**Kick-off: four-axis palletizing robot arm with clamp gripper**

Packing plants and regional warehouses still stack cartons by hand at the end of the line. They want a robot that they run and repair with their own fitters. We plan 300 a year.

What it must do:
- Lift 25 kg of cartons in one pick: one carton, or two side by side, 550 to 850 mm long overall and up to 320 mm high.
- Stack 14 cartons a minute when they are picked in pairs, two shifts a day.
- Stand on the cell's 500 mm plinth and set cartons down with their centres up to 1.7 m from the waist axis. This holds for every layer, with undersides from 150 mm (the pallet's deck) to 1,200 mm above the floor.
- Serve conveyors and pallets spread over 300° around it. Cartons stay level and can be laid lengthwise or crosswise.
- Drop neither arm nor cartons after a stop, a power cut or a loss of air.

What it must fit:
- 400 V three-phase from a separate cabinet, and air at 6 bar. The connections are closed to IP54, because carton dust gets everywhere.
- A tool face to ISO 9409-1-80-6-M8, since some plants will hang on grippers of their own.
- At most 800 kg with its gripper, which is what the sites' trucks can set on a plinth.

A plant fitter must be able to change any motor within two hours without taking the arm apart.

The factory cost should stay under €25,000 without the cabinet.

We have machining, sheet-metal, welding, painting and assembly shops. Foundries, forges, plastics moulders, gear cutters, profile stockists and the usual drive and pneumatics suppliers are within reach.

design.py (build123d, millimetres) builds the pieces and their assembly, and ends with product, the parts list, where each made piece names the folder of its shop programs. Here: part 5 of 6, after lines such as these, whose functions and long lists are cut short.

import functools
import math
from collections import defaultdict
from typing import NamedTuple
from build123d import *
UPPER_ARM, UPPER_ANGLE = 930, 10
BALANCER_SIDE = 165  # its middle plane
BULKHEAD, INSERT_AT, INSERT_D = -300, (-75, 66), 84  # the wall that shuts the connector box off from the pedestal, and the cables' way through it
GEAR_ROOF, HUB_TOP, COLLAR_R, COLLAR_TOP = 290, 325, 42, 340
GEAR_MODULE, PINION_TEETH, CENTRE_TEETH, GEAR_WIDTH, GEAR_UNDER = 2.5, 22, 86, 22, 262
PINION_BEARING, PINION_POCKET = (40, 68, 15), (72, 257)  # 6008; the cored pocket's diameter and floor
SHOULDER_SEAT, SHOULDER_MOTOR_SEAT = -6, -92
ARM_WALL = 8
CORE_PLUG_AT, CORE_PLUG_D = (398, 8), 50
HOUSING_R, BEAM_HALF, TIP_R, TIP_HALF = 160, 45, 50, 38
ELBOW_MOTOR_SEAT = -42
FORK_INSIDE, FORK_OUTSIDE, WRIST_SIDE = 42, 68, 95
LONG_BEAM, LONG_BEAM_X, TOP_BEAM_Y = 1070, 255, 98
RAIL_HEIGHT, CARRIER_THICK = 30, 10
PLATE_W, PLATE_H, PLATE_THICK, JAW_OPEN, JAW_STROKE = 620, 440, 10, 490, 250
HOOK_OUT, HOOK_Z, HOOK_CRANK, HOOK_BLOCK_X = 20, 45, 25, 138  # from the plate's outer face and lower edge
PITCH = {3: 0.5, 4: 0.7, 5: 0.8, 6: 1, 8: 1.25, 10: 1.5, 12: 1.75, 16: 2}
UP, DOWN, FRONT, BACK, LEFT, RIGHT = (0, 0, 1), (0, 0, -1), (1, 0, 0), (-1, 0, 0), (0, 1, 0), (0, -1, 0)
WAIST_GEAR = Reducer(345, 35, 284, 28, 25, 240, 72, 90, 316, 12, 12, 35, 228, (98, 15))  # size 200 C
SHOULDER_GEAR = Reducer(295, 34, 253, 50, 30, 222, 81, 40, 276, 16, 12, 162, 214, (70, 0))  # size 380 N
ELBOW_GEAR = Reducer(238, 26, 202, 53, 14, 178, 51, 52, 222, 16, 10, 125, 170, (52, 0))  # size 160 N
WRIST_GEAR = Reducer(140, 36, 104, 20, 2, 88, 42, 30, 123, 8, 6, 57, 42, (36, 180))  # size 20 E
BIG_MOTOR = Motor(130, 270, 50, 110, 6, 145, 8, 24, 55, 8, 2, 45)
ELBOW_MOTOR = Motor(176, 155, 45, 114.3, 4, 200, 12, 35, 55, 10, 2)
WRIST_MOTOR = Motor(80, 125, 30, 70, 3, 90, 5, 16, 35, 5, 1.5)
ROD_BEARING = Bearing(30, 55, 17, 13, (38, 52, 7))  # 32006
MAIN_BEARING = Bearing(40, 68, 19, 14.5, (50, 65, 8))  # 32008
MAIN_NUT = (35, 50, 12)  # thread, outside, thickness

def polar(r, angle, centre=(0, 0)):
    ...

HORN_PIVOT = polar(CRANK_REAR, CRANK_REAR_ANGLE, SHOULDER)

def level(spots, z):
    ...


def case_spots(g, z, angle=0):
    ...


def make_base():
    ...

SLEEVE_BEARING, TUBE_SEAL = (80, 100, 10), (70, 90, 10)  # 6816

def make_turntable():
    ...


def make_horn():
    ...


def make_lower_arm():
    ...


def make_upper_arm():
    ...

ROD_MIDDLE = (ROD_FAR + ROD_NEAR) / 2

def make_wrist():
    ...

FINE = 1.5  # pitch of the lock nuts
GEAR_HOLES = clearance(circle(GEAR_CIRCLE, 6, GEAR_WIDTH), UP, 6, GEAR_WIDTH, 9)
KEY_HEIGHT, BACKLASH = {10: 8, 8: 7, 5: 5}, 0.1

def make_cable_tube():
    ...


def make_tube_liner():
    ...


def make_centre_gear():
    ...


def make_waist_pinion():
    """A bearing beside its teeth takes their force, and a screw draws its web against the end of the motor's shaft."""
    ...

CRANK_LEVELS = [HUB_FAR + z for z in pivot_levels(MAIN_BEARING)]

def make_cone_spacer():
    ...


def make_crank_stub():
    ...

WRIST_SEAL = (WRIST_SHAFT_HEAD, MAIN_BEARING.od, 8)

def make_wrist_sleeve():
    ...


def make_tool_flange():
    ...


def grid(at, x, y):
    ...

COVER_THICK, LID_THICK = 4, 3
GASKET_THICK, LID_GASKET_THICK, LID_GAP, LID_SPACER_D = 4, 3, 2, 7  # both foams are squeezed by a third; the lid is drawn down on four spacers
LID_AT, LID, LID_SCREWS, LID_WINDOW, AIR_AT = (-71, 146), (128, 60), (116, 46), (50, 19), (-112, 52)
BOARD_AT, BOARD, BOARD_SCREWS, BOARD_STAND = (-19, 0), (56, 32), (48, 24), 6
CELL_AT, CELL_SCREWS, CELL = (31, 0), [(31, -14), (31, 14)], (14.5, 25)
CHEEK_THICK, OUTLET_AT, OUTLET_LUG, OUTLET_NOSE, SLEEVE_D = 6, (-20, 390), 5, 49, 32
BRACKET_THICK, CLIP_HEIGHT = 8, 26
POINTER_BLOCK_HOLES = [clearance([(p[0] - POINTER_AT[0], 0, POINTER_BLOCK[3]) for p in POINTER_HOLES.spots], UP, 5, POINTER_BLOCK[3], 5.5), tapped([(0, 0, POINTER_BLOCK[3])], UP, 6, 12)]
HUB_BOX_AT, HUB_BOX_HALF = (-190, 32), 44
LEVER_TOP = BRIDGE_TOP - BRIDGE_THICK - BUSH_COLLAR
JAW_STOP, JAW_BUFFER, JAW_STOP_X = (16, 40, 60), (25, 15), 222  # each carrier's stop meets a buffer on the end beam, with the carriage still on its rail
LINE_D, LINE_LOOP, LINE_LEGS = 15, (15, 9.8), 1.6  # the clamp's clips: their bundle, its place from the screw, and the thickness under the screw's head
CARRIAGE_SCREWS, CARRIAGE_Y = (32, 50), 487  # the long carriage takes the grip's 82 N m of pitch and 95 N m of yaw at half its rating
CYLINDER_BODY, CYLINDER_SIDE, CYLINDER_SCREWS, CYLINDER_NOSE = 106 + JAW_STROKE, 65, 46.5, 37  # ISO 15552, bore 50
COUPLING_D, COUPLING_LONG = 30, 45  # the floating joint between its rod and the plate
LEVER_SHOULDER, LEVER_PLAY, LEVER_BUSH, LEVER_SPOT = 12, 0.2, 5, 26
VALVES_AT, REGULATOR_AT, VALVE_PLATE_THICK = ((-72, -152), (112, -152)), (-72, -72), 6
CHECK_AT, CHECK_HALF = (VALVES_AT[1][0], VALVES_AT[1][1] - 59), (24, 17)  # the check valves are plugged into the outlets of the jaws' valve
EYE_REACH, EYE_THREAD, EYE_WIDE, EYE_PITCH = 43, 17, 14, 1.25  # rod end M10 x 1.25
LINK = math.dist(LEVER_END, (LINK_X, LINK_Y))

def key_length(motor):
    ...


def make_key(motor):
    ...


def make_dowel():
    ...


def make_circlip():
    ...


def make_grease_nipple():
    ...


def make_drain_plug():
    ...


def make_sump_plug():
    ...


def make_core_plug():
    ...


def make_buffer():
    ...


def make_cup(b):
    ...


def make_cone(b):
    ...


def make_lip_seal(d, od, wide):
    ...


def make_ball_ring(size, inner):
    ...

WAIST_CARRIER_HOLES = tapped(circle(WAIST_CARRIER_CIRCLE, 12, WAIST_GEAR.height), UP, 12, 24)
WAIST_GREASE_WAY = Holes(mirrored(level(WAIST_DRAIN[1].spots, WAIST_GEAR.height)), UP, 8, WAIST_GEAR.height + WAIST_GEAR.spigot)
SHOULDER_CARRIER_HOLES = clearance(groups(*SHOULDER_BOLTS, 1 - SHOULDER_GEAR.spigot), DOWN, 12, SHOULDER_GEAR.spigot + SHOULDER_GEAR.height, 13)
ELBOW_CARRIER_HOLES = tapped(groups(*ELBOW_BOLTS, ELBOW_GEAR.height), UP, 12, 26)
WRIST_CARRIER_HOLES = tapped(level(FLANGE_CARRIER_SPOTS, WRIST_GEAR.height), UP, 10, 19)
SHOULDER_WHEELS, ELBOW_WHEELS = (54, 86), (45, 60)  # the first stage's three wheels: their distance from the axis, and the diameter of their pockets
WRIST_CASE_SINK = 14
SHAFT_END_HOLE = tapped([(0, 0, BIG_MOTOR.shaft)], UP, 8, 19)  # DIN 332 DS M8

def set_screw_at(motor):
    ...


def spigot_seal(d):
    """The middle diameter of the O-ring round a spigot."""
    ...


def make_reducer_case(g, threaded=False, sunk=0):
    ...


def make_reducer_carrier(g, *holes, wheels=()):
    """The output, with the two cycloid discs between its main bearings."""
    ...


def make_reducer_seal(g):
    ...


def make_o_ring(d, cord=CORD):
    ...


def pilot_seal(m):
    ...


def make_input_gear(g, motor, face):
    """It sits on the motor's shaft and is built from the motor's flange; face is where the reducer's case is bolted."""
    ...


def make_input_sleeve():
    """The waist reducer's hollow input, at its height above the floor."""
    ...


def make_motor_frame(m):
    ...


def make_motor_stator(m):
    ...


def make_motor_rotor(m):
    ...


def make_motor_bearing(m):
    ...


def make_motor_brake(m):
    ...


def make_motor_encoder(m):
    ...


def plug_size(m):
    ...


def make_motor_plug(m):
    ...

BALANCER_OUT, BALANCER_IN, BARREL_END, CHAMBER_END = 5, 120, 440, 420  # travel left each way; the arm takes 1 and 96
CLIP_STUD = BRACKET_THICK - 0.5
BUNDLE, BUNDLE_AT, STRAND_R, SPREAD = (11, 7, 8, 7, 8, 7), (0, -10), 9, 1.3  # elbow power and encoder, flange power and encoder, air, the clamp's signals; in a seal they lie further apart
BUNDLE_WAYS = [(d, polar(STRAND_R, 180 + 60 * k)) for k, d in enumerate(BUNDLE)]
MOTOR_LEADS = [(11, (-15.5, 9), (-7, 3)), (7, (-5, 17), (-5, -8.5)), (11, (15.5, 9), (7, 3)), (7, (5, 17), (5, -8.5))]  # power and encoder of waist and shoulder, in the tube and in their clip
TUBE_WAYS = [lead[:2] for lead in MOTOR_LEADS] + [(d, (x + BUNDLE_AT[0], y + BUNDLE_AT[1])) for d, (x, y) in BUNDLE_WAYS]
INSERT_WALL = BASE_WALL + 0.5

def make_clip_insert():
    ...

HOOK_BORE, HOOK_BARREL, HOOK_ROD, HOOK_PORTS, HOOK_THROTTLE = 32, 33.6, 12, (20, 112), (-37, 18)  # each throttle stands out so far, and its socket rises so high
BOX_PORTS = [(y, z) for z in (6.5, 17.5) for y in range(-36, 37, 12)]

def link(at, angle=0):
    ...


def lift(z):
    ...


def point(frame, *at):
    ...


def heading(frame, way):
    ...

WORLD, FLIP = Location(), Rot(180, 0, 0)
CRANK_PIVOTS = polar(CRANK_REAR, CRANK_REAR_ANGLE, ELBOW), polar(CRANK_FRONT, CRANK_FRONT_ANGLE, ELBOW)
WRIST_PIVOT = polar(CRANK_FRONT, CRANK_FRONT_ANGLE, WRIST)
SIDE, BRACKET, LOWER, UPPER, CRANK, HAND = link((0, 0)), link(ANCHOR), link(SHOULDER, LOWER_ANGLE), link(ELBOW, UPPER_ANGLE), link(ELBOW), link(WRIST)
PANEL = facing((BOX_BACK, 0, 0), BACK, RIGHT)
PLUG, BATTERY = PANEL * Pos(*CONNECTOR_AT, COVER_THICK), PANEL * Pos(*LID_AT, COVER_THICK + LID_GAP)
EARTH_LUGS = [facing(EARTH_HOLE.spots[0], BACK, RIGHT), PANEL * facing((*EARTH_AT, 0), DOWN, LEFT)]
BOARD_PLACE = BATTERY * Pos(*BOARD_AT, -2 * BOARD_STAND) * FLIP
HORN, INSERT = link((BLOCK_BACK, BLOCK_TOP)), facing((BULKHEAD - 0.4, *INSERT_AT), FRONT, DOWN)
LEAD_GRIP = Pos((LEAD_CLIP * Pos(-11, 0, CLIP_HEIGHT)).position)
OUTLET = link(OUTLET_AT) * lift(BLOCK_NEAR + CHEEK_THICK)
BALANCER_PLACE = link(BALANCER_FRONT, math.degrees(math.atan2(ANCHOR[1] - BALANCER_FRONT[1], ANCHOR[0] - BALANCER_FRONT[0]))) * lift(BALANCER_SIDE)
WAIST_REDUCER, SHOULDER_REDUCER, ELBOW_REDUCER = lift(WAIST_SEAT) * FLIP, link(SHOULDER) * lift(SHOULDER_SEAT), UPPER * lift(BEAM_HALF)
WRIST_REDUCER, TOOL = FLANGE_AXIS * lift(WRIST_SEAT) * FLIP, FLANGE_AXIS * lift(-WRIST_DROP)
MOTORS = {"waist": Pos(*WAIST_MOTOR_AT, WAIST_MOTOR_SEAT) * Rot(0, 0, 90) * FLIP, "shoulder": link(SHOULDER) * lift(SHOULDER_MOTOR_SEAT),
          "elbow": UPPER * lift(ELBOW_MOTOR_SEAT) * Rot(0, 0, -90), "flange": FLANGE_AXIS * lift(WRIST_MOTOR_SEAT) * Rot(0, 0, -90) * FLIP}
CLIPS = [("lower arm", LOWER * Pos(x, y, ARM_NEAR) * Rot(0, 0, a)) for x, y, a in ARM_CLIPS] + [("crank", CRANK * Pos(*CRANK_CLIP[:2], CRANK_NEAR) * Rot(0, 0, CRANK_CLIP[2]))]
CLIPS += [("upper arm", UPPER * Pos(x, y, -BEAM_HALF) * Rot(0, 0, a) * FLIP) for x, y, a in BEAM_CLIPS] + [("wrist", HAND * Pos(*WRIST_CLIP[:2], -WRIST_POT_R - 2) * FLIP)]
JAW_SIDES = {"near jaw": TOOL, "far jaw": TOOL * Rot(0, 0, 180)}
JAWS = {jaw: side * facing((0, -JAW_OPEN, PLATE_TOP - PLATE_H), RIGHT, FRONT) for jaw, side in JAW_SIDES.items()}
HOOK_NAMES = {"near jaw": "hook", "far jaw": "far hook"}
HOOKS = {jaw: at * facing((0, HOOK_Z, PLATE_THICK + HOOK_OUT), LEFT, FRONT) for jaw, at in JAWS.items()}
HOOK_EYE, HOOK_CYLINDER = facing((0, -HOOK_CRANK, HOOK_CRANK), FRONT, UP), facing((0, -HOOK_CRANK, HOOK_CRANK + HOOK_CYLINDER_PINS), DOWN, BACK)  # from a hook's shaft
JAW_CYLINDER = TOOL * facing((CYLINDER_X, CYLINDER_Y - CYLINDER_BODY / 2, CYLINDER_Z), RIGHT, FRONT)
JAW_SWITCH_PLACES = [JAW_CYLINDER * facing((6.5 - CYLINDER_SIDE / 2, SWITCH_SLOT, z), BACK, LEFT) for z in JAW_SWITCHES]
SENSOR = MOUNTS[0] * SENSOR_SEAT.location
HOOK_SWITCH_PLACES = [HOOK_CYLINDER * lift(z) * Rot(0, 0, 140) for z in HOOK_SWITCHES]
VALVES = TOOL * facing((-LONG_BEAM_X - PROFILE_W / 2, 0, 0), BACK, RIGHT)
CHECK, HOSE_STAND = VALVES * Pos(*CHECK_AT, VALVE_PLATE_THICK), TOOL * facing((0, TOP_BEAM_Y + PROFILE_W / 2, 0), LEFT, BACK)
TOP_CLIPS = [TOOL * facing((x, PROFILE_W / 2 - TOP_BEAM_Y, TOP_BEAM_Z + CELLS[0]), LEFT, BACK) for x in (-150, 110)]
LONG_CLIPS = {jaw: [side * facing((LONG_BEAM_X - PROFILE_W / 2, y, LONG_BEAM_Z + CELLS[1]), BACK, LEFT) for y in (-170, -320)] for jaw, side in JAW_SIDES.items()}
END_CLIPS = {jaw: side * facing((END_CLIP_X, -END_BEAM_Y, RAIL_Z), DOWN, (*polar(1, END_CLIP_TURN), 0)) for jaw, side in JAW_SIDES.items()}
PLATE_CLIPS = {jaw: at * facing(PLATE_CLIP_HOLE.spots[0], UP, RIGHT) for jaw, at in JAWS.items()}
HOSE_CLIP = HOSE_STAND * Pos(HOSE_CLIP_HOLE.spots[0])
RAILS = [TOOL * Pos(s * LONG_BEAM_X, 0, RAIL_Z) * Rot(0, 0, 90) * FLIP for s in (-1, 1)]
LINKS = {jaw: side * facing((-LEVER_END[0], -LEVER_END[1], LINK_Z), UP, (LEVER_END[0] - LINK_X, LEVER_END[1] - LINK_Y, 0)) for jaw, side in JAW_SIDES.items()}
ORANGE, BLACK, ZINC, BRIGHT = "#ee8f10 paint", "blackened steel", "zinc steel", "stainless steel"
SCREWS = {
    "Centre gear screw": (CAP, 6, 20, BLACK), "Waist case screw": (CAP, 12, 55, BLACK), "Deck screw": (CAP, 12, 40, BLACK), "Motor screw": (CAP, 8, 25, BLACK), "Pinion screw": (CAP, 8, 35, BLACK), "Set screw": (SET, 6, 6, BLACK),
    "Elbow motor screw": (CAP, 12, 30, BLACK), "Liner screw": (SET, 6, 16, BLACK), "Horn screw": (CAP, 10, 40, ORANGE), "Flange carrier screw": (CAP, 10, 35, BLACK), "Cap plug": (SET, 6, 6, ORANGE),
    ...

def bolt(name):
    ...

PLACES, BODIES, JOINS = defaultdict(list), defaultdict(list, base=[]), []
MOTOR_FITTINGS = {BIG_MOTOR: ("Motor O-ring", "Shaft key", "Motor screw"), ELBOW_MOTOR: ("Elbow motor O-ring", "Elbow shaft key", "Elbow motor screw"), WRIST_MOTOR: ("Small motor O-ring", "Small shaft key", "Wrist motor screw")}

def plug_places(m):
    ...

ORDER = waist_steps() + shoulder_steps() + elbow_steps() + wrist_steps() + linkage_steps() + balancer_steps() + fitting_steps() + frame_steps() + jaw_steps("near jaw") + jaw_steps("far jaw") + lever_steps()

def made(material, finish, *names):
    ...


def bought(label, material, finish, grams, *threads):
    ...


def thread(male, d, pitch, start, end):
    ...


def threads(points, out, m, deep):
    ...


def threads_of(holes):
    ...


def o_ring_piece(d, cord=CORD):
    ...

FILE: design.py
def reducer_pieces(name, g, rating, grams, carrier_threads=(), case_threads=(), finish="dark grey paint"):
    label = f"two-stage cycloidal reducer, flange {g.flange_d}, {g.ratio}:1, {rating}, with main bearings"
    entries = {f"{name} reducer case": bought(label, "steel", finish, grams[0], *case_threads), f"{name} reducer carrier": bought(label, "steel", "ground steel", grams[1], *carrier_threads),
               f"{name} reducer seal": bought(label, "rubber NBR", "black rubber", g.carrier_d // 4), f"{name} O-ring": o_ring_piece(spigot_seal(g.spigot_d))}
    if g is WAIST_GEAR:
        return entries | {"Waist input sleeve": bought(label, "steel", "ground steel", grams[2], threads(level(GEAR_HOLES.spots, GEAR_UNDER), UP, 6, 10))}
    m, r = {WRIST_GEAR: WRIST_MOTOR, ELBOW_GEAR: ELBOW_MOTOR}.get(g, BIG_MOTOR), g.bore / 2 - 0.5
    return entries | {f"{name} input gear": bought(label, "steel", "ground steel", grams[2], threads([(-r, 0, set_screw_at(m))], BACK, 6, r - m.shaft_d / 2))}


def motor_pieces(size, m, rating, brake, grams):
    label = f"AC servo motor, frame {m.side}, {rating}, 3000 rpm at most, with keyed shaft, shaft seal, 24 V brake of {brake} N m and absolute encoder"
    parts = {"frame": ("aluminium", "black paint"), "stator": ("electrical steel and copper", "copper"), "rotor": ("steel and NdFeB", "bright steel"), "bearing": ("bearing steel", "ground steel"),
             "brake": ("steel", ZINC), "encoder": ("aluminium", "aluminium"), "plug": ("zinc", "black paint")}
    return {f"{size} motor {part}": bought(label, *look, mass) for (part, look), mass in zip(parts.items(), grams)}


def pivot_pieces(size, b, number, grams):
    label = f"taper roller bearing {number}, {b.bore} x {b.od} x {b.width}"
    return {f"{size} bearing cup": bought(label, "bearing steel 100Cr6", "ground steel", grams[0]), f"{size} bearing cone": bought(label, "bearing steel 100Cr6", "ground steel", grams[1]), f"{size} seal": seal_piece(b.seal)}


def seal_piece(size):
    return bought("rotary shaft seal {} x {} x {}, type A, nbr".format(*size), "rubber NBR", "black rubber", size[1] // 3)


AXIAL = (0, 0, 0)
BALANCER_LABEL = f"nitrogen gas spring, pushing, 8 kN rising to 12 kN, stroke {BALANCER_IN + BALANCER_OUT}, with fill valve and bushed eyes"
CONNECTOR_LABEL, CARRIAGE_LABEL = "heavy-duty connector 24 B, 64 poles and earth, 500 V 16 A, IP65", "ball carriage for profile rail 20, long, 21 kN, 350 N m"
JAW_LABEL = f"ISO 15552 air cylinder 50 x {JAW_STROKE}, rod tapped M10, with throttles and two reed switches, 1178 N at 6 bar"
HOOK_LABEL = f"round air cylinder {HOOK_BORE} x {2 * HOOK_CRANK}, rear eye, with a spring-set end lock that holds 550 N at full stroke and has a release knob, throttles and two reed switches, 482 N at 6 bar"
COUPLING_LABEL = "floating joint for a piston rod, M10 stud and M10 socket, 1 mm and 5 degrees each way, 2.5 kN"
VALVE_LABEL, EYE_LABEL = "5/3 solenoid valve G1/4, exhaust centre, two coils 24 V 3 W, with manual overrides and silencers", "female rod end M10 x 1.25, bore 10, 14 kN"
REGULATOR_LABEL = "air service unit G1/4: non-return valve, lockable dump valve 24 V 3 W that vents when off, regulator 0.5 to 8 bar, gauge, pressure switch"
PIECES = {
    **made("ductile iron", ORANGE, "Base", "Turntable", "Horn", "Anchor bracket", "Lower arm", "Crank", "Rear rod"),
    **made("aluminium A356", ORANGE, "Upper arm", "Upper rod", "Wrist"),  # solution treated and aged to T6 before machining
    **made("case-hardening steel 16MnCr5", "ground steel", "Centre gear", "Waist pinion"),
    **made("alloy steel 42CrMo4", "ground steel", "Rod pin", "Rod sleeve", "Wrist sleeve", "Cone spacer", "Rod cone spacer", "Crank cone spacer", "Front pin", "Rear pin"),
    **made("alloy steel 42CrMo4", ORANGE, "Wrist shaft", "Crank stub", "Stop post"),
    **made("steel C45", "bright steel", "Cable tube", "Rod spacer", "Main spacer"),
    **made("steel C45", ORANGE, "Pin retainer"),
    **made("steel C45", BLACK, "Tool flange"),
    **made("aluminium 6061-T6", ORANGE, "Rod cap", "Crank cap"),
    **made("mild steel S235", ORANGE, "Rear cover", "Cheek plate"),
    **made("mild steel S235", "black paint", "Battery lid", "Cable bracket", "Pin keeper"),
    **made("foam", "black foam", "Cover gasket", "Lid gasket"),
    **made("rubber NR", "#17482c rubber", "Grip pad"),
    **made("FR4", "green", "Battery board"),
    **made("acetal (POM)", "black plastic", "Tube liner"),
    **made("PA6-GF30", "#44474f plastic", "Cable outlet"),
    **made("aluminium 6063-T6", "anodised aluminium", "Long beam", "Top beam", "End beam"),
    **made("aluminium 6061-T6", "aluminium", "Pointer block", "Adapter plate", "Clamp plate", "Gusset", "Jaw carrier", "Cylinder bar", "Cylinder mount", "Bridge", "Bridge post", "Lever", "Valve plate", "Link block", "Hook block", "Cylinder lug", "Hook crank"),
    **made("stainless steel 304", BRIGHT, "Pointer", "Link rod", "Hook shaft", "Hook comb"),
    **made("aluminium 6061-T6", "aluminium", "Jaw stop"),
    **made("mild steel S235", "black paint", "Hose bracket"),

    **{name: {"bought": f"{kind} M{m}x{long}", "finish": finish} for name, (kind, m, long, finish) in SCREWS.items()},
    **reducer_pieces("Waist", WAIST_GEAR, "1960 N m rated, 4900 peak, 8820 of tilt", (19500, 28000, 1900), [threads_of(WAIST_CARRIER_HOLES)]),
    **reducer_pieces("Shoulder", SHOULDER_GEAR, "3724 N m rated, 9310 peak, 7050 of tilt", (14500, 28400, 1100), (), [threads(case_spots(SHOULDER_GEAR, 0), DOWN, 12, SHOULDER_GEAR.flange)]),
    **reducer_pieces("Elbow", ELBOW_GEAR, "1600 N m rated, 4000 peak, 4000 of tilt", (6600, 14300, 1200), [threads_of(ELBOW_CARRIER_HOLES)]),
    **reducer_pieces("Wrist", WRIST_GEAR, "167 N m rated, 410 peak, 880 of tilt", (2600, 1900, 430), [threads_of(WRIST_CARRIER_HOLES)], finish=ORANGE),
    **motor_pieces("Main", BIG_MOTOR, "400 V 4 kW 9 A, 16 N m at 2400 rpm", 30, (4700, 6300, 4200, 130, 2100, 200, 90)),
    **motor_pieces("Elbow", ELBOW_MOTOR, "400 V 2.4 kW 7.5 A, 15.3 N m at 1500 rpm", 20, (6000, 5600, 3900, 250, 2200, 200, 110)),
    **motor_pieces("Wrist", WRIST_MOTOR, "400 V 1 kW 2.5 A, 3.2 N m", 3.2, (1000, 620, 590, 40, 480, 70, 30)),
    **pivot_pieces("Rod", ROD_BEARING, 32006, (56, 114)),
    **pivot_pieces("Main", MAIN_BEARING, 32008, (89, 181)),
    "Main nut": bought(f"slotted shaft nut with nylon locking ring, M{MAIN_NUT[0]} x {FINE}", "steel", ZINC, 70, thread(False, MAIN_NUT[0], FINE, AXIAL, (0, 0, MAIN_NUT[2]))),
    **{o_ring: o_ring_piece(*pilot_seal(m)) for m, (o_ring, _, _) in MOTOR_FITTINGS.items()},
    **{key: bought(f"shaft key {m.key} x {KEY_HEIGHT[m.key]} x {key_length(m)}, round ends", "steel C45", "bright steel", round(m.key * KEY_HEIGHT[m.key] * key_length(m) / 133)) for m, (_, key, _) in MOTOR_FITTINGS.items()},
    "Waist face O-ring": o_ring_piece(WAIST_GEAR.face_seal), "Arm face O-ring": o_ring_piece(SHOULDER_GEAR.face_seal), "Elbow face O-ring": o_ring_piece(ELBOW_GEAR.face_seal), "Wrist face O-ring": o_ring_piece(WRIST_GEAR.face_seal),
    "Tube seal": seal_piece(TUBE_SEAL), "Wrist seal": seal_piece(WRIST_SEAL),
    "Sleeve bearing outer ring": bought("ball bearing 6816-2RS, 80 x 100 x 10", "bearing steel 100Cr6", "ground steel", 70),
    "Sleeve bearing inner ring": bought("ball bearing 6816-2RS, 80 x 100 x 10", "bearing steel 100Cr6", "ground steel", 80),
    "Pinion bearing outer ring": bought("ball bearing 6008-2RS, 40 x 68 x 15", "bearing steel 100Cr6", "ground steel", 90),
    "Pinion bearing inner ring": bought("ball bearing 6008-2RS, 40 x 68 x 15", "bearing steel 100Cr6", "ground steel", 100),
    "Circlip": bought("shaft circlip DIN 471 40 x 1.75, groove 37.5 x 1.85", "spring steel", BLACK, 6),
    "Dowel": {"bought": "ISO2338 8x24"},
    "Grease nipple": bought("grease nipple DIN 71412 A, M6", "steel", ZINC, 3, thread(True, 6, 1, AXIAL, (0, 0, -6))),
    "Drain plug": bought("screw plug M6 with sealing collar", "steel", ORANGE, 3, thread(True, 6, 1, AXIAL, (0, 0, -6))),
    "Sump plug": bought("taper screw plug DIN 906, M16 x 1.5", "steel", ORANGE, 12, thread(True, 16, 1.5, AXIAL, (0, 0, 10))),
    "Core plug": bought(f"blanking plug for a {CORE_PLUG_D} hole in a wall of {ARM_WALL}", "rubber EPDM", "#e6c48c rubber", 12),
    "Beam washer": bought("large washer ISO 7094, 9 x 28 x 3", "stainless steel 304", BRIGHT, 13),
    "Corner bracket": bought("die-cast corner bracket 40 x 80 x 80 for profile with slot 8", "aluminium", "aluminium", 140),
    "Earth lug": bought("serrated ring terminal M6, for 4 mm2", "copper", "tin", 3), "Earth nut": {"bought": "ISO4032 M6"},
    "Cable insert": bought(f"split cable entry seal for a hole of {INSERT_D}, ten ways, IP65", "rubber EPDM", "black rubber", 105),
    "Clip insert": bought("split rubber insert for a clip of 32, four ways", "rubber EPDM", "black rubber", 15),
    "Buffer": bought("polyurethane stop buffer 40 x 39, M8 stud", "rubber", "black rubber", 70, thread(True, 8, 1.25, AXIAL, (0, 0, -20))),
    "Balancer barrel": bought(BALANCER_LABEL, "steel", "black paint", 9500), "Balancer rod": bought(BALANCER_LABEL, "steel", "chrome", 2000),
    "Connector housing": bought(CONNECTOR_LABEL, "aluminium", "#8c8f93 paint", 420), "Connector hood": bought(CONNECTOR_LABEL, "aluminium", "#8c8f93 paint", 380),
    "Air inlet": bought("bulkhead push-in fitting for 8 mm tube, M14 x 1", "brass", "nickel", 28, thread(True, 14, 1, AXIAL, (0, 0, -6))),
    "Cell holder": bought("snap-in holder for a 1/2 AA cell, with two contacts and leads", "PA6", "black plastic", 8, threads([(0, y, 0) for _, y in CELL_SCREWS], DOWN, 3, 5)),
    "Cell": bought("lithium thionyl chloride cell 1/2 AA, 3.6 V, not rechargeable", "steel", "#5b3a8c plastic", 9),
    "Grommet": bought("split grommet, six ways, for a 40 hole in 6 mm plate", "rubber EPDM", "black rubber", 17),
    "Lid spacer": bought(f"spacer ring 4.3 x {LID_SPACER_D} x {LID_GAP}", "aluminium", "aluminium", 0.2),
    "Standoff": bought("hexagon standoff M3 x 12, tapped through", "brass", "nickel", 2, threads([AXIAL], DOWN, 3, 2 * BOARD_STAND)),
    "Cable clip": bought("two-screw hose clip 32 with M8 stud", "stainless steel 304", BRIGHT, 75, thread(True, 8, 1.25, AXIAL, (0, 0, -CLIP_STUD))),
    **{f"Slot nut M{m}": bought(f"T-slot nut for profile, slot 8, M{m}, steel", "mild steel", ZINC, 13, threads([(0, 0, 1.2)], UP, m, 7.6)) for m in (5, 8)},
    "Rail": bought(f"profile rail 20, {LONG_BEAM} long", "bearing steel", "ground steel", 2360),
    "Carriage": bought(CARRIAGE_LABEL, "bearing steel", "#27386b paint", 390, threads(level(grid((0, 0), *CARRIAGE_SCREWS[::-1]), RAIL_HEIGHT), UP, 5, 8)),
    "Jaw cylinder": bought(JAW_LABEL, "aluminium", "anodised aluminium", 1600, *[threads(level(grid((0, 0), CYLINDER_SCREWS, CYLINDER_SCREWS), z), out, 8, 18) for z, out in ((0, UP), (-CYLINDER_BODY, DOWN))]),
    "Jaw piston": bought(JAW_LABEL, "steel C45", "chrome", 1000, threads([(0, 0, CYLINDER_NOSE)], UP, 10, 18)),
    "Coupling stud": bought(COUPLING_LABEL, "steel", ZINC, 40, thread(True, 10, PITCH[10], AXIAL, (0, 0, -15))),
    "Coupling housing": bought(COUPLING_LABEL, "steel", ZINC, 100, threads([(0, 0, COUPLING_LONG)], UP, 10, 18)),
    "Jaw buffer": bought("rubber stop buffer {} x {}, M8 x 10 stud".format(*JAW_BUFFER), "rubber", "black rubber", 20, thread(True, 8, 1.25, AXIAL, (0, 0, -10))),
    "Line clip": bought(f"rubber-lined P-clip {LINE_D}, band 12 wide, for M5", "steel", ZINC, 8),
    "Check valve": bought("double pilot-operated check valve for 8 mm tube, with a release button for each side", "aluminium", "aluminium", 130),
    "Hook cylinder": bought(HOOK_LABEL, "stainless steel 304", BRIGHT, 370), "Hook piston": bought(HOOK_LABEL, "stainless steel 304", "chrome", 160, thread(True, 10, EYE_PITCH, (0, 0, 152), (0, 0, 176))),
    "Jaw switch": bought(JAW_LABEL, "PA6", "black plastic", 3), "Hook switch": bought(HOOK_LABEL, "PA6", "black plastic", 5),
    "Rod eye": bought(EYE_LABEL, "steel", ZINC, 55, thread(False, 10, EYE_PITCH, (EYE_REACH, 0, 0), (EYE_REACH - 20, 0, 0))), "Rod eye ball": bought(EYE_LABEL, "bearing steel", "chrome", 17),
    "Eye nut": {"bought": "ISO4035 M10x1.25"},
    "Hook bush": bought("PTFE-lined plain bearing 16 x 18 x 17, with collar", "steel and PTFE", "bronze", 9), "Lever bush": bought(f"PTFE-lined plain bearing 16 x 18 x {LEVER_BUSH}, with collar", "steel and PTFE", "bronze", 4),
    "Lever pivot": bought(f"shoulder screw 16 x {LEVER_SHOULDER}, M12, 12.9", "alloy steel", BRIGHT, 65, thread(True, 12, 1.75, AXIAL, (0, 0, -12))),
    "Cylinder pivot": bought("shoulder screw 8 x 16, M6, ISO 7379, 12.9", "alloy steel", BRIGHT, 13, thread(True, 6, 1, AXIAL, (0, 0, -11))),
    "Valve body": bought(VALVE_LABEL, "aluminium", "aluminium", 150), "Valve coil": bought(VALVE_LABEL, "PA6", "black plastic", 80),
    "Regulator": bought(REGULATOR_LABEL, "aluminium", "black plastic", 210), "Dump valve": bought(REGULATOR_LABEL, "aluminium", "black plastic", 110), "Gauge dial": bought(REGULATOR_LABEL, "aluminium", "white paint", 4),
    "Carton sensor": bought("photoelectric sensor, diffuse, range adjustable to 400, 24 V 20 mA", "ABS", "black plastic", 15),
    "Signal box": bought("sensor and valve distribution box, 14 ports, 24 V 2 A", "PA6", "black plastic", 150),
}
for name, seat_z in (("Crank stub", CRANK_LEVELS[5]), ("Wrist shaft", FORK_OUTSIDE)):
    PIECES[name]["threads"] = thread(True, MAIN_NUT[0], FINE, (0, 0, seat_z - 1), (0, 0, seat_z + MAIN_NUT[2] + 1))
PIECES["Main motor rotor"]["threads"] = threads_of(SHAFT_END_HOLE)
PIECES["Pointer"]["threads"] = thread(True, 6, 1, (0, 0, -10), (0, 0, 2))
PIECES["Pointer block"]["threads"] = threads_of(POINTER_BLOCK_HOLES[1])


# ---------------------------------------------------------------- joints and drives
def hinge(name, parent, body, at, axis=LEFT, **more):
    return {"name": name, "type": "hinge", "on": parent, "moves": body, "at": point(at, 0, 0, 0), "axis": list(axis), **more}


def slide(name, parent, body, at, axis, **more):
    return hinge(name, parent, body, at, axis, **more) | {"type": "slide"}


def loop(a, b, at, axis=LEFT):
    return {"between": [a, b], "at": point(at, 0, 0, 0), "axis": list(axis)}


def geared(follower, axis, ratio, *between):
    return {"follows": follower, "drive": axis, "ratio": ratio, "between": list(between), "unit": True}


def drive(axis, size, copy, rated, peak, speed):
    return {"joint": axis, "by": [f"{size} motor stator-{copy}", f"{size} motor rotor-{copy}"], "rated": rated, "peak": peak, "speed": speed, "brake": True}


ROD_PLANE = lift(ROD_MIDDLE)
# The controller also keeps the upper arm between 20 above and 70 below level. Past 20 its buffer meets the crank, whatever the shoulder's angle, so the upper rod never nears its dead centre.
# Folded past its range, by its drive or by its weight with the brake released, it comes to lie on the lower arm's buffer before it can strike the turntable.
JOINTS = [
    hinge("waist", "base", "turntable", WAIST_REDUCER, UP, range=[-165, 165]),
    hinge("shoulder", "turntable", "lower arm", SHOULDER_REDUCER, range=[-36.6, 73.4], after={"elbow": 26.6}),  # 40 back to 70 forward of upright
    hinge("elbow", "lower arm", "upper arm", ELBOW_REDUCER, range=[-58, 66], after={"shoulder": 45}),  # 155 to 30 between the arms
    hinge("crank", "lower arm", "crank", CRANK * lift(CRANK_LEVELS[3])),
    hinge("rear rod", "turntable", "rear rod", link(HORN_PIVOT) * ROD_PLANE),
    hinge("wrist", "upper arm", "wrist", HAND),
    hinge("upper rod", "crank", "upper rod", link(CRANK_PIVOTS[1]) * ROD_PLANE),
    hinge("flange", "wrist", "clamp", WRIST_REDUCER, UP, range=[-360, 360]),
    hinge("balancer", "lower arm", "balancer barrel", BALANCER_PLACE),
    slide("balancer rod", "balancer barrel", "balancer rod", BALANCER_PLACE * Pos(CHAMBER_END, 0), heading(BALANCER_PLACE, FRONT), range=[-BALANCER_IN, BALANCER_OUT]),
    hinge("centre gear", "turntable", "centre gear", lift(GEAR_ROOF + 7), UP),
    hinge("waist rotor", "turntable", "waist rotor", MOTORS["waist"], UP),
    hinge("shoulder rotor", "turntable", "shoulder rotor", MOTORS["shoulder"]),
    hinge("elbow rotor", "upper arm", "elbow rotor", MOTORS["elbow"]),
    hinge("flange rotor", "wrist", "flange rotor", MOTORS["flange"], UP),
    slide("jaws", "clamp", "near jaw", JAW_CYLINDER, LEFT, range=[0, JAW_STROKE]),
    slide("far jaw", "clamp", "far jaw", RAILS[0] * Pos(CARRIAGE_Y, 0), RIGHT, range=[0, JAW_STROKE]),
    hinge("lever", "clamp", "lever", TOOL * lift(LEVER_TOP), UP),
    *[hinge(jaw.replace("jaw", "link"), "lever", jaw.replace("jaw", "link"), at, UP) for jaw, at in LINKS.items()],
]
LOOPS = [loop("rear rod", "crank", link(CRANK_PIVOTS[0]) * ROD_PLANE), loop("upper rod", "wrist", link(WRIST_PIVOT) * ROD_PLANE), loop("balancer rod", "turntable", BRACKET * lift(BALANCER_SIDE)),
         *[loop(jaw.replace("jaw", "link"), jaw, at * Pos(LINK, 0), UP) for jaw, at in LINKS.items()]]
for jaw, hook in HOOK_NAMES.items():
    JOINTS += [hinge(f"{hook} shaft", jaw, hook, HOOKS[jaw], FRONT), hinge(f"{hook} cylinder", jaw, f"{hook} cylinder", HOOKS[jaw] * HOOK_CYLINDER, FRONT),
               slide(hook, f"{hook} cylinder", f"{hook} piston", HOOKS[jaw] * HOOK_CYLINDER * lift(100), DOWN, range=[0, 2 * HOOK_CRANK])]
    LOOPS.append(loop(f"{hook} piston", hook, HOOKS[jaw] * HOOK_EYE, FRONT))
STOPS = [{"joint": "elbow", "at": -58, "between": ["Buffer-5", "Crank-1"]},
         {"joint": "jaws", "at": 0, "between": ["Jaw stop-1", "Jaw buffer-1"]}, {"joint": "far jaw", "at": 0, "between": ["Jaw stop-3", "Jaw buffer-3"]}]
COUPLES = [geared("centre gear", "waist", -WAIST_GEAR.ratio, "Waist input sleeve-1", "Waist reducer carrier-1"),
           {"follows": "waist rotor", "drive": "centre gear", "ratio": -CENTRE_TEETH / PINION_TEETH, "between": ["Waist pinion-1", "Centre gear-1"]},
           geared("shoulder rotor", "shoulder", SHOULDER_GEAR.ratio, "Shoulder input gear-1", "Shoulder reducer carrier-1"),
           geared("elbow rotor", "elbow", -ELBOW_GEAR.ratio, "Elbow input gear-1", "Elbow reducer carrier-1"),
           geared("flange rotor", "flange", WRIST_GEAR.ratio, "Wrist input gear-1", "Wrist reducer carrier-1")]
# Rated: the motor's torque through the gearing at 85%. Peak: the reducer's limit, or at the waist and the shoulder two and a half times the rated.
# At full stretch the shoulder carries 3150 N m. The gas spring takes 1370 of it (11 kN at 125 mm), and leaves the drive 1800 at most, at any lean; the brake holds 4860.
# The gas spring and the waist's ramp tilt the shoulder's reducer with 5800 N m. Its eighteen screws slip at 14000 N m, and the elbow's fifteen at 9000; each carrier has a dowel too.
# The elbow carries 1090 N m at most, two thirds of its rating, and 1270 as the mean square of a loaded cycle; its brake holds 2500. What is left to the peaks brings each axis to its speed in a third of a second.
# With the shoulder's ramp the arm tilts the waist with 7600 N m, which bends the base's deck to 60 MPa: half of what the cast iron endures.
# The controller's limits and the brakes end each axis' travel. The buffers take an overrun at teaching speed and the stall of a drive.
# A crash at full speed crushes them and overloads the reducers, which are then inspected; the hardened post bears its 85 kN at 800 MPa, and keeps the arm in its space.
# The jaw cylinder closes by drawing in, and the lever shares its 990 N: 495 N on each pad, 470 to 970 apart. Rough rubber on board (0.8) then holds 790 N, for a load of 245 N.
# The hooks only secure a load that is gripped: they swing in after a lift of 30, and out again before it is set down. Open, they end 6 above its underside.
# Each has 12 N m as it closes, and its end lock then holds 13.7 N m without air. Its fingers reach 26 under the carton: half the load asks 5.9 N m of them, and 10 on the elbow's ramp.
DRIVES = [drive("waist", "Main", 1, 1800, 4500, 130), drive("shoulder", "Main", 2, 2200, 5500, 110), drive("elbow", "Elbow", 1, 1600, 4000, 140), drive("flange", "Wrist", 1, 155, 410, 300),
          {"joint": "jaws", "by": ["Jaw cylinder-1", "Jaw piston-1"], "rated": 990, "peak": 990, "speed": 400},
          *[{"joint": hook, "by": [f"Hook cylinder-{k}", f"Hook piston-{k}"], "rated": 410, "peak": 482, "speed": 250} for k, hook in enumerate(HOOK_NAMES.values(), 1)]]
HOOKS_IN, HOOKS_OUT = (dict.fromkeys(HOOK_NAMES.values(), stroke) for stroke in (2 * HOOK_CRANK, 0))
SHOW = [{"move": {"shoulder": 34, "elbow": 8}, "seconds": 0.9}, {"move": {"jaws": JAW_STROKE}, "seconds": 0.65}, {"move": {"elbow": 5}, "seconds": 0.2}, {"move": HOOKS_IN, "seconds": 0.25},
        {"move": {"shoulder": 8, "elbow": -6}, "seconds": 0.6}, {"move": {"waist": -90, "flange": 90}, "seconds": 1}, {"move": {"shoulder": 52, "elbow": -21}, "seconds": 0.7}, {"move": HOOKS_OUT, "seconds": 0.25},
        {"move": {"elbow": -18}, "seconds": 0.2}, {"move": {"jaws": 0}, "seconds": 0.65}, {"move": {"waist": 0, "shoulder": 0, "elbow": 0, "flange": 0}, "seconds": 1.1}]


# ---------------------------------------------------------------- cables and air lines
def via(body, frame, at, way=None):
    return body, Vector(point(frame, *at)), way and Vector(heading(frame, way)).normalized()


def route(*stops):
    """Gives each stop that has no direction the one from its neighbours."""
    chords = [(b[1] - a[1]).normalized() for a, b in zip(stops, stops[1:])]
    return [(body, at, way or (chords[max(k - 1, 0)] + chords[min(k, len(chords) - 1)]).normalized()) for k, (body, at, way) in enumerate(stops)]


def strand(stops, across, u, v, spread):
    """The line that lies at (u, v) in a bundle along a route; u counts across it, and at the stops listed it passes a seal."""
    across, before, out = Vector(across), stops[0][2], []
    for k, (body, at, way) in enumerate(stops):
        across, before = across - (before + way) * (across.dot(way) / (1 + before.dot(way))), way
        out.append((body, at + (across * u + way.cross(across) * v) * (SPREAD if k in spread else 1), way))
    return out


def cable(d, finish, *stops):
    return {"d": d, "finish": finish, "through": [[body, [round(v, 1) for v in at], [round(v, 3) for v in way]] for body, at, way in route(*stops)]}


def clip(k, way):
    return via(*CLIPS[k], (0, 0, BRACKET_THICK + CLIP_HEIGHT), way)


def socket_of(axis, body, m, k):
    _, high, reach = plug_size(m)
    return via(body, MOTORS[axis] * plug_places(m)[k], (reach, 0, high), BACK)


def pole(x, y):
    return via("base", PLUG, (x, y, -18), DOWN)


def through_waist(k):
    """The k-th line's way from the bulkhead to the top of the tube."""
    return strand(WAIST_LOOP, DOWN, *TUBE_WAYS[k][1], (0, 1))


def motor_lead(k):
    return through_waist(k) + [via("turntable", LEAD_GRIP, (*MOTOR_LEADS[k][2], z), UP) for z in (0, 22)]


def valve_port(k, x, y, way):
    return via("clamp", VALVES, (VALVES_AT[k][0] + x, VALVES_AT[k][1] + y, VALVE_PLATE_THICK + 14), way)


def check_port(x):
    return via("clamp", CHECK, (x, -CHECK_HALF[1] - 10, -2), DOWN)


def coil_plug(k, side):
    return via("clamp", VALVES, (VALVES_AT[k][0] + 58 * side, VALVES_AT[k][1] + 12, VALVE_PLATE_THICK + 39), RIGHT)


def on_regulator(x, y, z, way):
    return via("clamp", VALVES, (REGULATOR_AT[0] + x, REGULATOR_AT[1] + y, VALVE_PLATE_THICK + z), way)


def box_port(k):
    return via("clamp", TOOL, (HUB_BOX_AT[0] - 24, HUB_BOX_AT[1] + BOX_PORTS[k][0], BOX_PORTS[k][1]), BACK)


def switch_lead(k):
    """From the box's lower row, down between the top beams."""
    return [box_port(k), via("clamp", TOOL, (-226, HUB_BOX_AT[1] + BOX_PORTS[k][0], -12), DOWN)]


def in_clip(body, clip, way, along=0, up=0):
    return via(body, clip, (along, LINE_LOOP[0] + up, LINE_LOOP[1]), way)


def hook_bundle(jaw):
    """The sleeve in which a hook's two hoses and two leads go to its plate. Only the loop from the end beam to the plate moves; it hangs outside the jaw, and with its 445 it bends on 3.6 diameters or more over the whole stroke."""
    side, (first, second) = JAW_SIDES[jaw], LONG_CLIPS[jaw]
    if jaw == "near jaw":
        start = [in_clip("clamp", TOP_CLIPS[0], BACK, 15), in_clip("clamp", TOP_CLIPS[1], BACK, -6), *on_clamp((178, -55, -74), (217, -88, -118))]
    else:
        start = [in_clip("clamp", first, BACK, 15)]
    fixed = [in_clip("clamp", first, BACK), in_clip("clamp", second, BACK), *[via("clamp", side, p) for p in ((205, -388, -141), (204, -438, -169), (199, -494, -183))], *[in_clip("clamp", END_CLIPS[jaw], BACK, x) for x in (6, -6)]]
    loop = [via("clamp", side, (143, -546, -184)), *[via(jaw, side, p) for p in ((72, -642, -172), (3, -639, -179), (-26, -584, -208), (22, -519, -265))]]
    return route(*start, *fixed, *loop, in_clip(jaw, PLATE_CLIPS[jaw], FRONT), in_clip(jaw, PLATE_CLIPS[jaw], FRONT, 12))


def hook_hose(jaw, k):
    """From the hooks' valve under the rail into the sleeve, and out of it to a throttle."""
    x, ram, (out, rise) = (-14, 14)[k], (f"{HOOK_NAMES[jaw]} cylinder", HOOKS[jaw] * HOOK_CYLINDER), HOOK_THROTTLE
    inside = {"near jaw": [(-216, 30 - x / 2, -175), (-206, -40 - x / 3, -88)], "far jaw": [(-214, 76 - x / 2, -184), (-219, 110 - x / 3, -140)]}[jaw]
    return [valve_port(0, x, -34, RIGHT), *on_clamp((-256, 70 - x, -220), *inside), *strand(HOOK_BUNDLES[jaw], UP, 3.1 * (1 - 2 * k), 0, ()), *[via(*ram, (out - 17, 12, 20))] * k, via(*ram, (out, 0, HOOK_PORTS[k] - rise), UP)]


def hook_lead(jaw, k):
    switch, (port, bend) = (f"{HOOK_NAMES[jaw]} cylinder", HOOKS[jaw] * HOOK_SWITCH_PLACES[k]), {"near jaw": (0, (-205, -45, -52)), "far jaw": (4, (-224, 72, -108))}[jaw]
    return [*switch_lead(port + k), *on_clamp(Vector(bend) + (0, 0, -5 * k)), *strand(HOOK_BUNDLES[jaw], UP, 0, 3.6 * (1 - 2 * k), ()), via(*switch, (46 + 4 * k, 0, -26)), via(*switch, (HOOK_BARREL / 2 + 7.7, 0, 0), BACK)]


def flange_slack(grow):
    """A loop beside the wrist, long enough for a turn of the flange each way."""
    return [via("wrist", HAND, (*polar(r + grow, a, (245, 25)), -z - grow)) for r, a, z in ((115, 225, 122), (120, 270, 130), (110, 330, 138), (110, 30, 145), (122, 85, 152), (90, 145, 162), (85, 215, 172))]


def on_clamp(*points):
    return [via("clamp", TOOL, p) for p in points]


RUBBER, AIR, SILVER, GREY = "black rubber", "#1c1c1e plastic", "#c4c6cc plastic", "#b9bcc2 plastic"
# From the bulkhead's seal the harness lies loose in one turn round the pedestal, and rises through the liner. The next grips are 1.6 m on, so the waist's 165 degrees twist it by about 100 a metre.
LOOP_Z, LOOP_BEND = INSERT_AT[1], 65
WAIST_LOOP = route(via("base", INSERT, (0, 0, -3), UP), via("base", INSERT, (0, 0, INSERT_WALL + 3), UP), via("base", WORLD, (-195, -102, LOOP_Z)), via("base", WORLD, (-105, -165, LOOP_Z)),
                   *[via("base", WORLD, (*polar(r, a), LOOP_Z), (*polar(1, a + 90), 0)) for r, a in ((195, -90), (195, -45), (195, 0), (190, 45), (182, 90))],
                   via("base", WORLD, (-105, 155, LOOP_Z)), via("base", WORLD, (-150, 75, LOOP_Z), RIGHT), via("base", WORLD, (-LOOP_BEND - 10, 0, LOOP_Z), FRONT), via("base", WORLD, (0, 0, LOOP_Z + LOOP_BEND), UP),
                   via("turntable", WORLD, (0, 0, COLLAR_TOP), UP))
TRUNK = route(via("turntable", WORLD, (*BUNDLE_AT, COLLAR_TOP), UP), via("turntable", WORLD, (-4, -72, OUTLET_AT[1] + 2), RIGHT), via("turntable", OUTLET, (0, 0, -CHEEK_THICK - 3), UP), via("turntable", OUTLET, (0, 0, -2), UP),
              via("turntable", OUTLET, (34, 0, 30), FRONT))
SLEEVE = route(via("turntable", OUTLET, (96, 0, SLEEVE_D / 2), FRONT), via("turntable", OUTLET, (130, 0, SLEEVE_D / 2), FRONT), via("turntable", WORLD, (250, -286, 368)), via("turntable", WORLD, (375, -305, 420)),
               via("lower arm", WORLD, (402, -312, 545)), via("lower arm", WORLD, (330, -308, 675)), clip(0, FRONT), clip(1, BACK), via("lower arm", WORLD, (300, -300, 1315)), via("crank", WORLD, (440, -292, 1455)),
               via("crank", WORLD, (470, -280, 1570)), clip(2, BACK), via("crank", WORLD, (300, -150, 1790)), via("crank", WORLD, (205, -30, 1868)), via("upper arm", WORLD, (155, 85, 1845)),
               via("upper arm", WORLD, (190, 105, 1730)), clip(3, FRONT))
# Between its last two clips the conduit bows out from the beam, and so has slack for the wrist's swing.
CONDUIT = route(via("upper arm", UPPER, (215, 82, -80)), via("upper arm", UPPER, (350, 44, -80)), clip(4, BACK), via("upper arm", UPPER, (UPPER_ARM - 110, 8, -145)), via("wrist", HAND, (0, -12, -125)), clip(5, FRONT))
STRANDS = [through_waist(len(MOTOR_LEADS) + k) + strand(TRUNK + SLEEVE + CONDUIT, FRONT, *at, (2, 3))[1:] for k, (_, at) in enumerate(BUNDLE_WAYS)]
TO_ELBOW = -len(CONDUIT)
HOOK_BUNDLES = {jaw: hook_bundle(jaw) for jaw in JAWS}

# The cabinet holds the four servo drives, the 24 V supply, the brake relays and the two-channel stop circuit, which takes the drives' torque off, drops the brakes and cuts the valves' 24 V.
# All rails come in at the base's connector, 16 A a pole:
#   400 V three-phase and earth from each drive, in the motor's power cable: waist and shoulder 9 A (27 A peak, two poles a phase, 2.5 mm2), elbow 7.5 A (22 A, two poles a phase, 2.5 mm2), flange 2.5 A (7.5 A, 0.75 mm2)
#   24 V 1.5 A at most from a brake relay to each brake, as a pair in the same power cable
#   5 V 0.2 A and serial data between each drive and its encoder, in the encoder cable
#   3.6 V 0.2 mA from the lithium cell through the battery board's fuse and diode to the four encoder cables; its 0.1 F keeps the turn counts for five minutes while the cell is changed
#   24 V 2 A in the signal cable to the clamp's box: four valve coils on outputs of the cabinet, the dump valve on the stop circuit; the carton sensor, the pressure switch and six cylinder switches on inputs
#   earth from the connector to a screw in the base, a stud in the rear cover and each motor's frame
#   air at 6 bar from the inlet through the service unit to the two valves: one feeds the jaw cylinder through its check valves, the other both hook cylinders through Y fittings
# A stop, a power cut or a broken cable starts nothing and drops nothing. The valves go to their open centres and the dump valve vents the supply; the check valves shut the grip's air in,
# and the hooks' end locks carry the load for as long as it takes that air to leak away. On a restart the hooks get their closing pressure before they are unlocked.
# For service the dump valve is locked. The hooks are then free of air, and their knobs unlock them; the two release buttons let the jaw cylinder's air off through its valve's open centre.
CABLES = [
    cable(SLEEVE_D, SILVER, *SLEEVE),
    cable(SLEEVE_D, SILVER, *CONDUIT),
    cable(11, RUBBER, pole(-8, -6), *motor_lead(0), socket_of("waist", "turntable", BIG_MOTOR, 0)),  # waist power and brake
    cable(7, RUBBER, pole(-8, -24), *motor_lead(1), via("turntable", WORLD, (42, 22, 570)), socket_of("waist", "turntable", BIG_MOTOR, 1)),  # waist encoder
    cable(11, RUBBER, pole(-8, -42), *motor_lead(2), via("turntable", WORLD, (80, 70, 545)), via("turntable", WORLD, (130, 185, 660)), socket_of("shoulder", "turntable", BIG_MOTOR, 0)),  # shoulder power and brake
    cable(7, RUBBER, pole(8, -42), *motor_lead(3), via("turntable", WORLD, (74, 50, 565)), via("turntable", WORLD, (104, 190, 620)), via("turntable", WORLD, (150, 340, 660)), socket_of("shoulder", "turntable", BIG_MOTOR, 1)),  # shoulder encoder
    cable(11, RUBBER, pole(8, 10), *STRANDS[0][:TO_ELBOW], via("upper arm", UPPER, (138, 108, -106)), socket_of("elbow", "upper arm", ELBOW_MOTOR, 0)),  # elbow power and brake
    cable(7, RUBBER, pole(0, 26), *STRANDS[1][:TO_ELBOW], via("upper arm", UPPER, (144, 130, -122)), via("upper arm", UPPER, (108, 105, -205)), socket_of("elbow", "upper arm", ELBOW_MOTOR, 1)),  # elbow encoder
    cable(8, RUBBER, pole(8, -6), *STRANDS[2], via("wrist", HAND, (150, 10, -125)), via("wrist", HAND, (168, 62, -88)), socket_of("flange", "wrist", WRIST_MOTOR, 0)),  # flange power and brake
    cable(7, RUBBER, pole(8, -24), *STRANDS[3], via("wrist", HAND, (160, 25, -135)), via("wrist", HAND, (178, 110, -120)), socket_of("flange", "wrist", WRIST_MOTOR, 1)),  # flange encoder
    cable(8, GREY, via("base", PANEL, (*AIR_AT, COVER_THICK - 14), DOWN), via("base", WORLD, (-366, 15, 55), RIGHT), *STRANDS[4], *flange_slack(10),
          *on_clamp((-125, 160, 48)), in_clip("clamp", HOSE_CLIP, FRONT, up=-3.5), *on_clamp((-275, 108, 14)), on_regulator(0, 40, 14, RIGHT)),  # air
    cable(7, GREY, pole(-8, 10), *STRANDS[5], *flange_slack(0), *on_clamp((-125, 154, 58)), in_clip("clamp", HOSE_CLIP, FRONT, up=4), *on_clamp((-254, 108, 48), (-222, 56, 78)),
          via("clamp", TOOL, (HUB_BOX_AT[0], HUB_BOX_AT[1] + 8, 36), DOWN)),  # clamp signals
    cable(4, RUBBER, pole(0, 44), via("base", WORLD, (-375, -10, 145)), via("base", BOARD_PLACE, (-18, 0, 8), DOWN)),  # encoder backup
    *[cable(1.4, colour, via("base", BATTERY, (CELL_AT[0] + s * (CELL[1] / 2 + 0.8), 0, -17), DOWN), via("base", BATTERY, (14 + 5 * s, s, -32 - 3 * s)), via("base", BOARD_PLACE, (22, s, 8), DOWN))
      for s, colour in ((1, "red plastic"), (-1, "black plastic"))],  # the cell's leads
    *[cable(4, "#9bb52a plastic", pole(x, 51), via("base", WORLD, over), via("base", lug, (22, 0, 2.5), BACK)) for lug, over, x in zip(EARTH_LUGS, ((-355, -80, 130), (-396, -60, 126)), (8, -8))],  # earth of base and cover
    *[cable(3, RUBBER, *switch_lead(k), *on_clamp((-190, 52, -110), (-110, 40, -150), (-30, y, -178)), via("clamp", at, (0, 0, 5), DOWN)) for k, y, at in zip((2, 3), (-70, 125), JAW_SWITCH_PLACES)],
    *[cable(LINE_D, RUBBER, *bundle) for bundle in HOOK_BUNDLES.values()],
    *[cable(3, RUBBER, *hook_lead(jaw, k)) for jaw in JAWS for k in (0, 1)],

    cable(4, RUBBER, box_port(7), *on_clamp((-290, -40, 4), (-322, -150, -70)), coil_plug(1, 1)),
    cable(4, RUBBER, box_port(8), *on_clamp((-290, -12, 2), (-320, -48, -70)), coil_plug(1, -1)),
    cable(4, RUBBER, box_port(9), *on_clamp((-292, 18, 6), (-320, 14, -70)), coil_plug(0, 1)),
    cable(4, RUBBER, box_port(10), *on_clamp((-272, 44, 22)), on_regulator(21, 62, 15, RIGHT)),
    cable(4, RUBBER, box_port(11), *on_clamp((-275, 100, 30), (-298, 150, -40)), on_regulator(-46, -10, 17, FRONT)),
    cable(4, RUBBER, box_port(12), *on_clamp((-290, 112, 14), (-322, 132, -70)), coil_plug(0, -1)),
    cable(4, RUBBER, box_port(13), via("clamp", TOOL, (-235, HUB_BOX_AT[1] + BOX_PORTS[13][0], -4), DOWN), *on_clamp((-185, 62, -70), (-70, 0, -115), (30, -135, -140)), via("clamp", SENSOR, (0, 16, 5.5), RIGHT)),
    cable(8, AIR, on_regulator(0, -32, 14, RIGHT), valve_port(0, 0, 34, RIGHT)),
    cable(8, AIR, on_regulator(34, -6, 14, FRONT), via("clamp", VALVES, (70, -76, VALVE_PLATE_THICK + 14), FRONT), valve_port(1, 0, 34, RIGHT)),
    *[cable(8, AIR, check_port(x), *on_clamp(*run), via("clamp", JAW_CYLINDER, (-CYLINDER_SIDE / 2 - 22, 0, z), FRONT))
      for x, run, z in ((14, [(-200, -130, -222), (-60, -140, -203)], -16.5), (-14, [(-200, -88, -222), (-105, -25, -208), (-45, 125, -202)], 16.5 - CYLINDER_BODY))],
    *[cable(6, AIR, *hook_hose(jaw, k)) for jaw in JAWS for k in (0, 1)],
]


if __name__ == "__main__":
    assembly = Compound(children=[
        PLACES["Waist reducer case"][0] * make_reducer_case(WAIST_GEAR),  # Waist reducer case-1
        PLACES["Waist reducer seal"][0] * make_reducer_seal(WAIST_GEAR),  # Waist reducer seal-1
        PLACES["Waist reducer carrier"][0] * make_reducer_carrier(WAIST_GEAR, WAIST_CARRIER_HOLES, WAIST_GREASE_WAY),  # Waist reducer carrier-1
        PLACES["Waist input sleeve"][0] * make_input_sleeve(),  # Waist input sleeve-1
        PLACES["Centre gear"][0] * make_centre_gear(),  # Centre gear-1
        *[place * bolt("Centre gear screw") for place in PLACES["Centre gear screw"]],  # Centre gear screw
        PLACES["Waist O-ring"][0] * make_o_ring(spigot_seal(WAIST_GEAR.spigot_d)),  # Waist O-ring-1
        PLACES["Waist face O-ring"][0] * make_o_ring(WAIST_GEAR.face_seal),  # Waist face O-ring-1
        PLACES["Turntable"][0] * make_turntable(),  # Turntable-1
        PLACES["Tube seal"][0] * make_lip_seal(*TUBE_SEAL),  # Tube seal-1
        PLACES["Sleeve bearing outer ring"][0] * make_ball_ring(SLEEVE_BEARING, False),  # Sleeve bearing outer ring-1
        PLACES["Sleeve bearing inner ring"][0] * make_ball_ring(SLEEVE_BEARING, True),  # Sleeve bearing inner ring-1
        *[place * bolt("Waist case screw") for place in PLACES["Waist case screw"]],  # Waist case screw
        PLACES["Base"][0] * make_base(),  # Base-1
        PLACES["Cable tube"][0] * make_cable_tube(),  # Cable tube-1
        *[place * bolt("Deck screw") for place in PLACES["Deck screw"]],  # Deck screw
        PLACES["Tube liner"][0] * make_tube_liner(),  # Tube liner-1
        *[place * bolt("Liner screw") for place in PLACES["Liner screw"]],  # Liner screw
        PLACES["Sump plug"][0] * make_sump_plug(),  # Sump plug-1
        PLACES["Clip insert"][0] * make_clip_insert(),  # Clip insert-1
        PLACES["Horn"][0] * make_horn(),  # Horn-1
        *[place * bolt("Horn screw") for place in PLACES["Horn screw"]],  # Horn screw
        *[place * make_grease_nipple() for place in PLACES["Grease nipple"]],  # Grease nipple
        *[place * make_drain_plug() for place in PLACES["Drain plug"]],  # Drain plug
        *[place * make_motor_frame(BIG_MOTOR) for place in PLACES["Main motor frame"]],  # Main motor frame
        *[place * make_motor_stator(BIG_MOTOR) for place in PLACES["Main motor stator"]],  # Main motor stator
        *[place * make_motor_rotor(BIG_MOTOR) for place in PLACES["Main motor rotor"]],  # Main motor rotor
        *[place * make_motor_bearing(BIG_MOTOR) for place in PLACES["Main motor bearing"]],  # Main motor bearing
        *[place * make_motor_brake(BIG_MOTOR) for place in PLACES["Main motor brake"]],  # Main motor brake
        *[place * make_motor_encoder(BIG_MOTOR) for place in PLACES["Main motor encoder"]],  # Main motor encoder
        *[place * make_motor_plug(BIG_MOTOR) for place in PLACES["Main motor plug"]],  # Main motor plug
        *[place * make_o_ring(*pilot_seal(BIG_MOTOR)) for place in PLACES["Motor O-ring"]],  # Motor O-ring
        *[place * make_key(BIG_MOTOR) for place in PLACES["Shaft key"]],  # Shaft key
        PLACES["Waist pinion"][0] * make_waist_pinion(),  # Waist pinion-1
        PLACES["Pinion bearing outer ring"][0] * make_ball_ring(PINION_BEARING, False),  # Pinion bearing outer ring-1
        PLACES["Pinion bearing inner ring"][0] * make_ball_ring(PINION_BEARING, True),  # Pinion bearing inner ring-1
        PLACES["Circlip"][0] * make_circlip(),  # Circlip-1
        PLACES["Pinion screw"][0] * bolt("Pinion screw"),  # Pinion screw-1
        *[place * bolt("Set screw") for place in PLACES["Set screw"]],  # Set screw
        *[place * bolt("Motor screw") for place in PLACES["Motor screw"]],  # Motor screw
        PLACES["Shoulder reducer case"][0] * make_reducer_case(SHOULDER_GEAR, threaded=True),  # Shoulder reducer case-1
        PLACES["Shoulder reducer seal"][0] * make_reducer_seal(SHOULDER_GEAR),  # Shoulder reducer seal-1
        PLACES["Shoulder reducer carrier"][0] * make_reducer_carrier(SHOULDER_GEAR, SHOULDER_CARRIER_HOLES, wheels=SHOULDER_WHEELS),  # Shoulder reducer carrier-1
        PLACES["Arm face O-ring"][0] * make_o_ring(SHOULDER_GEAR.face_seal),  # Arm face O-ring-1
        PLACES["Lower arm"][0] * make_lower_arm(),  # Lower arm-1
        *[place * bolt("Shoulder carrier screw") for place in PLACES["Shoulder carrier screw"]],  # Shoulder carrier screw
        PLACES["Shoulder O-ring"][0] * make_o_ring(spigot_seal(SHOULDER_GEAR.spigot_d)),  # Shoulder O-ring-1
        *[place * make_buffer() for place in PLACES["Buffer"]],  # Buffer
        PLACES["Core plug"][0] * make_core_plug(),  # Core plug-1
        *[place * bolt("Shoulder case screw") for place in PLACES["Shoulder case screw"]],  # Shoulder case screw
        PLACES["Shoulder input gear"][0] * make_input_gear(SHOULDER_GEAR, BIG_MOTOR, SHOULDER_SEAT - SHOULDER_MOTOR_SEAT),  # Shoulder input gear-1
        PLACES["Upper arm"][0] * make_upper_arm(),  # Upper arm-1
        PLACES["Elbow O-ring"][0] * make_o_ring(spigot_seal(ELBOW_GEAR.spigot_d)),  # Elbow O-ring-1
        PLACES["Elbow reducer case"][0] * make_reducer_case(ELBOW_GEAR),  # Elbow reducer case-1
        PLACES["Elbow reducer seal"][0] * make_reducer_seal(ELBOW_GEAR),  # Elbow reducer seal-1
        PLACES["Elbow reducer carrier"][0] * make_reducer_carrier(ELBOW_GEAR, ELBOW_CARRIER_HOLES, wheels=ELBOW_WHEELS),  # Elbow reducer carrier-1
        *[place * bolt("Elbow case screw") for place in PLACES["Elbow case screw"]],  # Elbow case screw
        PLACES["Elbow face O-ring"][0] * make_o_ring(ELBOW_GEAR.face_seal),  # Elbow face O-ring-1
        *[place * make_cup(MAIN_BEARING) for place in PLACES["Main bearing cup"]],  # Main bearing cup
        *[place * make_cone(MAIN_BEARING) for place in PLACES["Main bearing cone"]],  # Main bearing cone
        *[place * make_lip_seal(*WRIST_SEAL) for place in PLACES["Wrist seal"]],  # Wrist seal
        PLACES["Cone spacer"][0] * make_cone_spacer(),  # Cone spacer-1
        PLACES["Wrist sleeve"][0] * make_wrist_sleeve(),  # Wrist sleeve-1
        PLACES["Crank stub"][0] * make_crank_stub(),  # Crank stub-1
        *[place * bolt("Elbow carrier screw") for place in PLACES["Elbow carrier screw"]],  # Elbow carrier screw
        *[place * bolt("Stub screw") for place in PLACES["Stub screw"]],  # Stub screw
        PLACES["Elbow motor frame"][0] * make_motor_frame(ELBOW_MOTOR),  # Elbow motor frame-1
        PLACES["Elbow motor stator"][0] * make_motor_stator(ELBOW_MOTOR),  # Elbow motor stator-1
        PLACES["Elbow motor rotor"][0] * make_motor_rotor(ELBOW_MOTOR),  # Elbow motor rotor-1
        *[place * make_motor_bearing(ELBOW_MOTOR) for place in PLACES["Elbow motor bearing"]],  # Elbow motor bearing
        PLACES["Elbow motor brake"][0] * make_motor_brake(ELBOW_MOTOR),  # Elbow motor brake-1
        PLACES["Elbow motor encoder"][0] * make_motor_encoder(ELBOW_MOTOR),  # Elbow motor encoder-1
        *[place * make_motor_plug(ELBOW_MOTOR) for place in PLACES["Elbow motor plug"]],  # Elbow motor plug
        PLACES["Elbow input gear"][0] * make_input_gear(ELBOW_GEAR, ELBOW_MOTOR, BEAM_HALF - ELBOW_MOTOR_SEAT),  # Elbow input gear-1
        PLACES["Elbow motor O-ring"][0] * make_o_ring(*pilot_seal(ELBOW_MOTOR)),  # Elbow motor O-ring-1
        PLACES["Elbow shaft key"][0] * make_key(ELBOW_MOTOR),  # Elbow shaft key-1
        *[place * bolt("Elbow motor screw") for place in PLACES["Elbow motor screw"]],  # Elbow motor screw
        PLACES["Wrist"][0] * make_wrist(),  # Wrist-1
        PLACES["Wrist O-ring"][0] * make_o_ring(spigot_seal(WRIST_GEAR.spigot_d)),  # Wrist O-ring-1
        PLACES["Wrist reducer case"][0] * make_reducer_case(WRIST_GEAR, sunk=WRIST_CASE_SINK),  # Wrist reducer case-1
        PLACES["Wrist reducer seal"][0] * make_reducer_seal(WRIST_GEAR),  # Wrist reducer seal-1
        PLACES["Wrist reducer carrier"][0] * make_reducer_carrier(WRIST_GEAR, WRIST_CARRIER_HOLES),  # Wrist reducer carrier-1
        *[place * bolt("Wrist case screw") for place in PLACES["Wrist case screw"]],  # Wrist case screw
        PLACES["Wrist face O-ring"][0] * make_o_ring(WRIST_GEAR.face_seal),  # Wrist face O-ring-1
        PLACES["Tool flange"][0] * make_tool_flange(),  # Tool flange-1
        *[place * bolt("Flange carrier screw") for place in PLACES["Flange carrier screw"]],  # Flange carrier screw
        *[place * bolt("Flange screw") for place in PLACES["Flange screw"]],  # Flange screw
        *[place * make_dowel() for place in PLACES["Dowel"]],  # Dowel
        PLACES["Wrist motor frame"][0] * make_motor_frame(WRIST_MOTOR),  # Wrist motor frame-1
        PLACES["Wrist motor stator"][0] * make_motor_stator(WRIST_MOTOR),  # Wrist motor stator-1
        PLACES["Wrist motor rotor"][0] * make_motor_rotor(WRIST_MOTOR),  # Wrist motor rotor-1
        *[place * make_motor_bearing(WRIST_MOTOR) for place in PLACES["Wrist motor bearing"]],  # Wrist motor bearing
        PLACES["Wrist motor brake"][0] * make_motor_brake(WRIST_MOTOR),  # Wrist motor brake-1
        PLACES["Wrist motor encoder"][0] * make_motor_encoder(WRIST_MOTOR),  # Wrist motor encoder-1
        *[place * make_motor_plug(WRIST_MOTOR) for place in PLACES["Wrist motor plug"]],  # Wrist motor plug
        PLACES["Small motor O-ring"][0] * make_o_ring(*pilot_seal(WRIST_MOTOR)),  # Small motor O-ring-1
        PLACES["Small shaft key"][0] * make_key(WRIST_MOTOR),  # Small shaft key-1
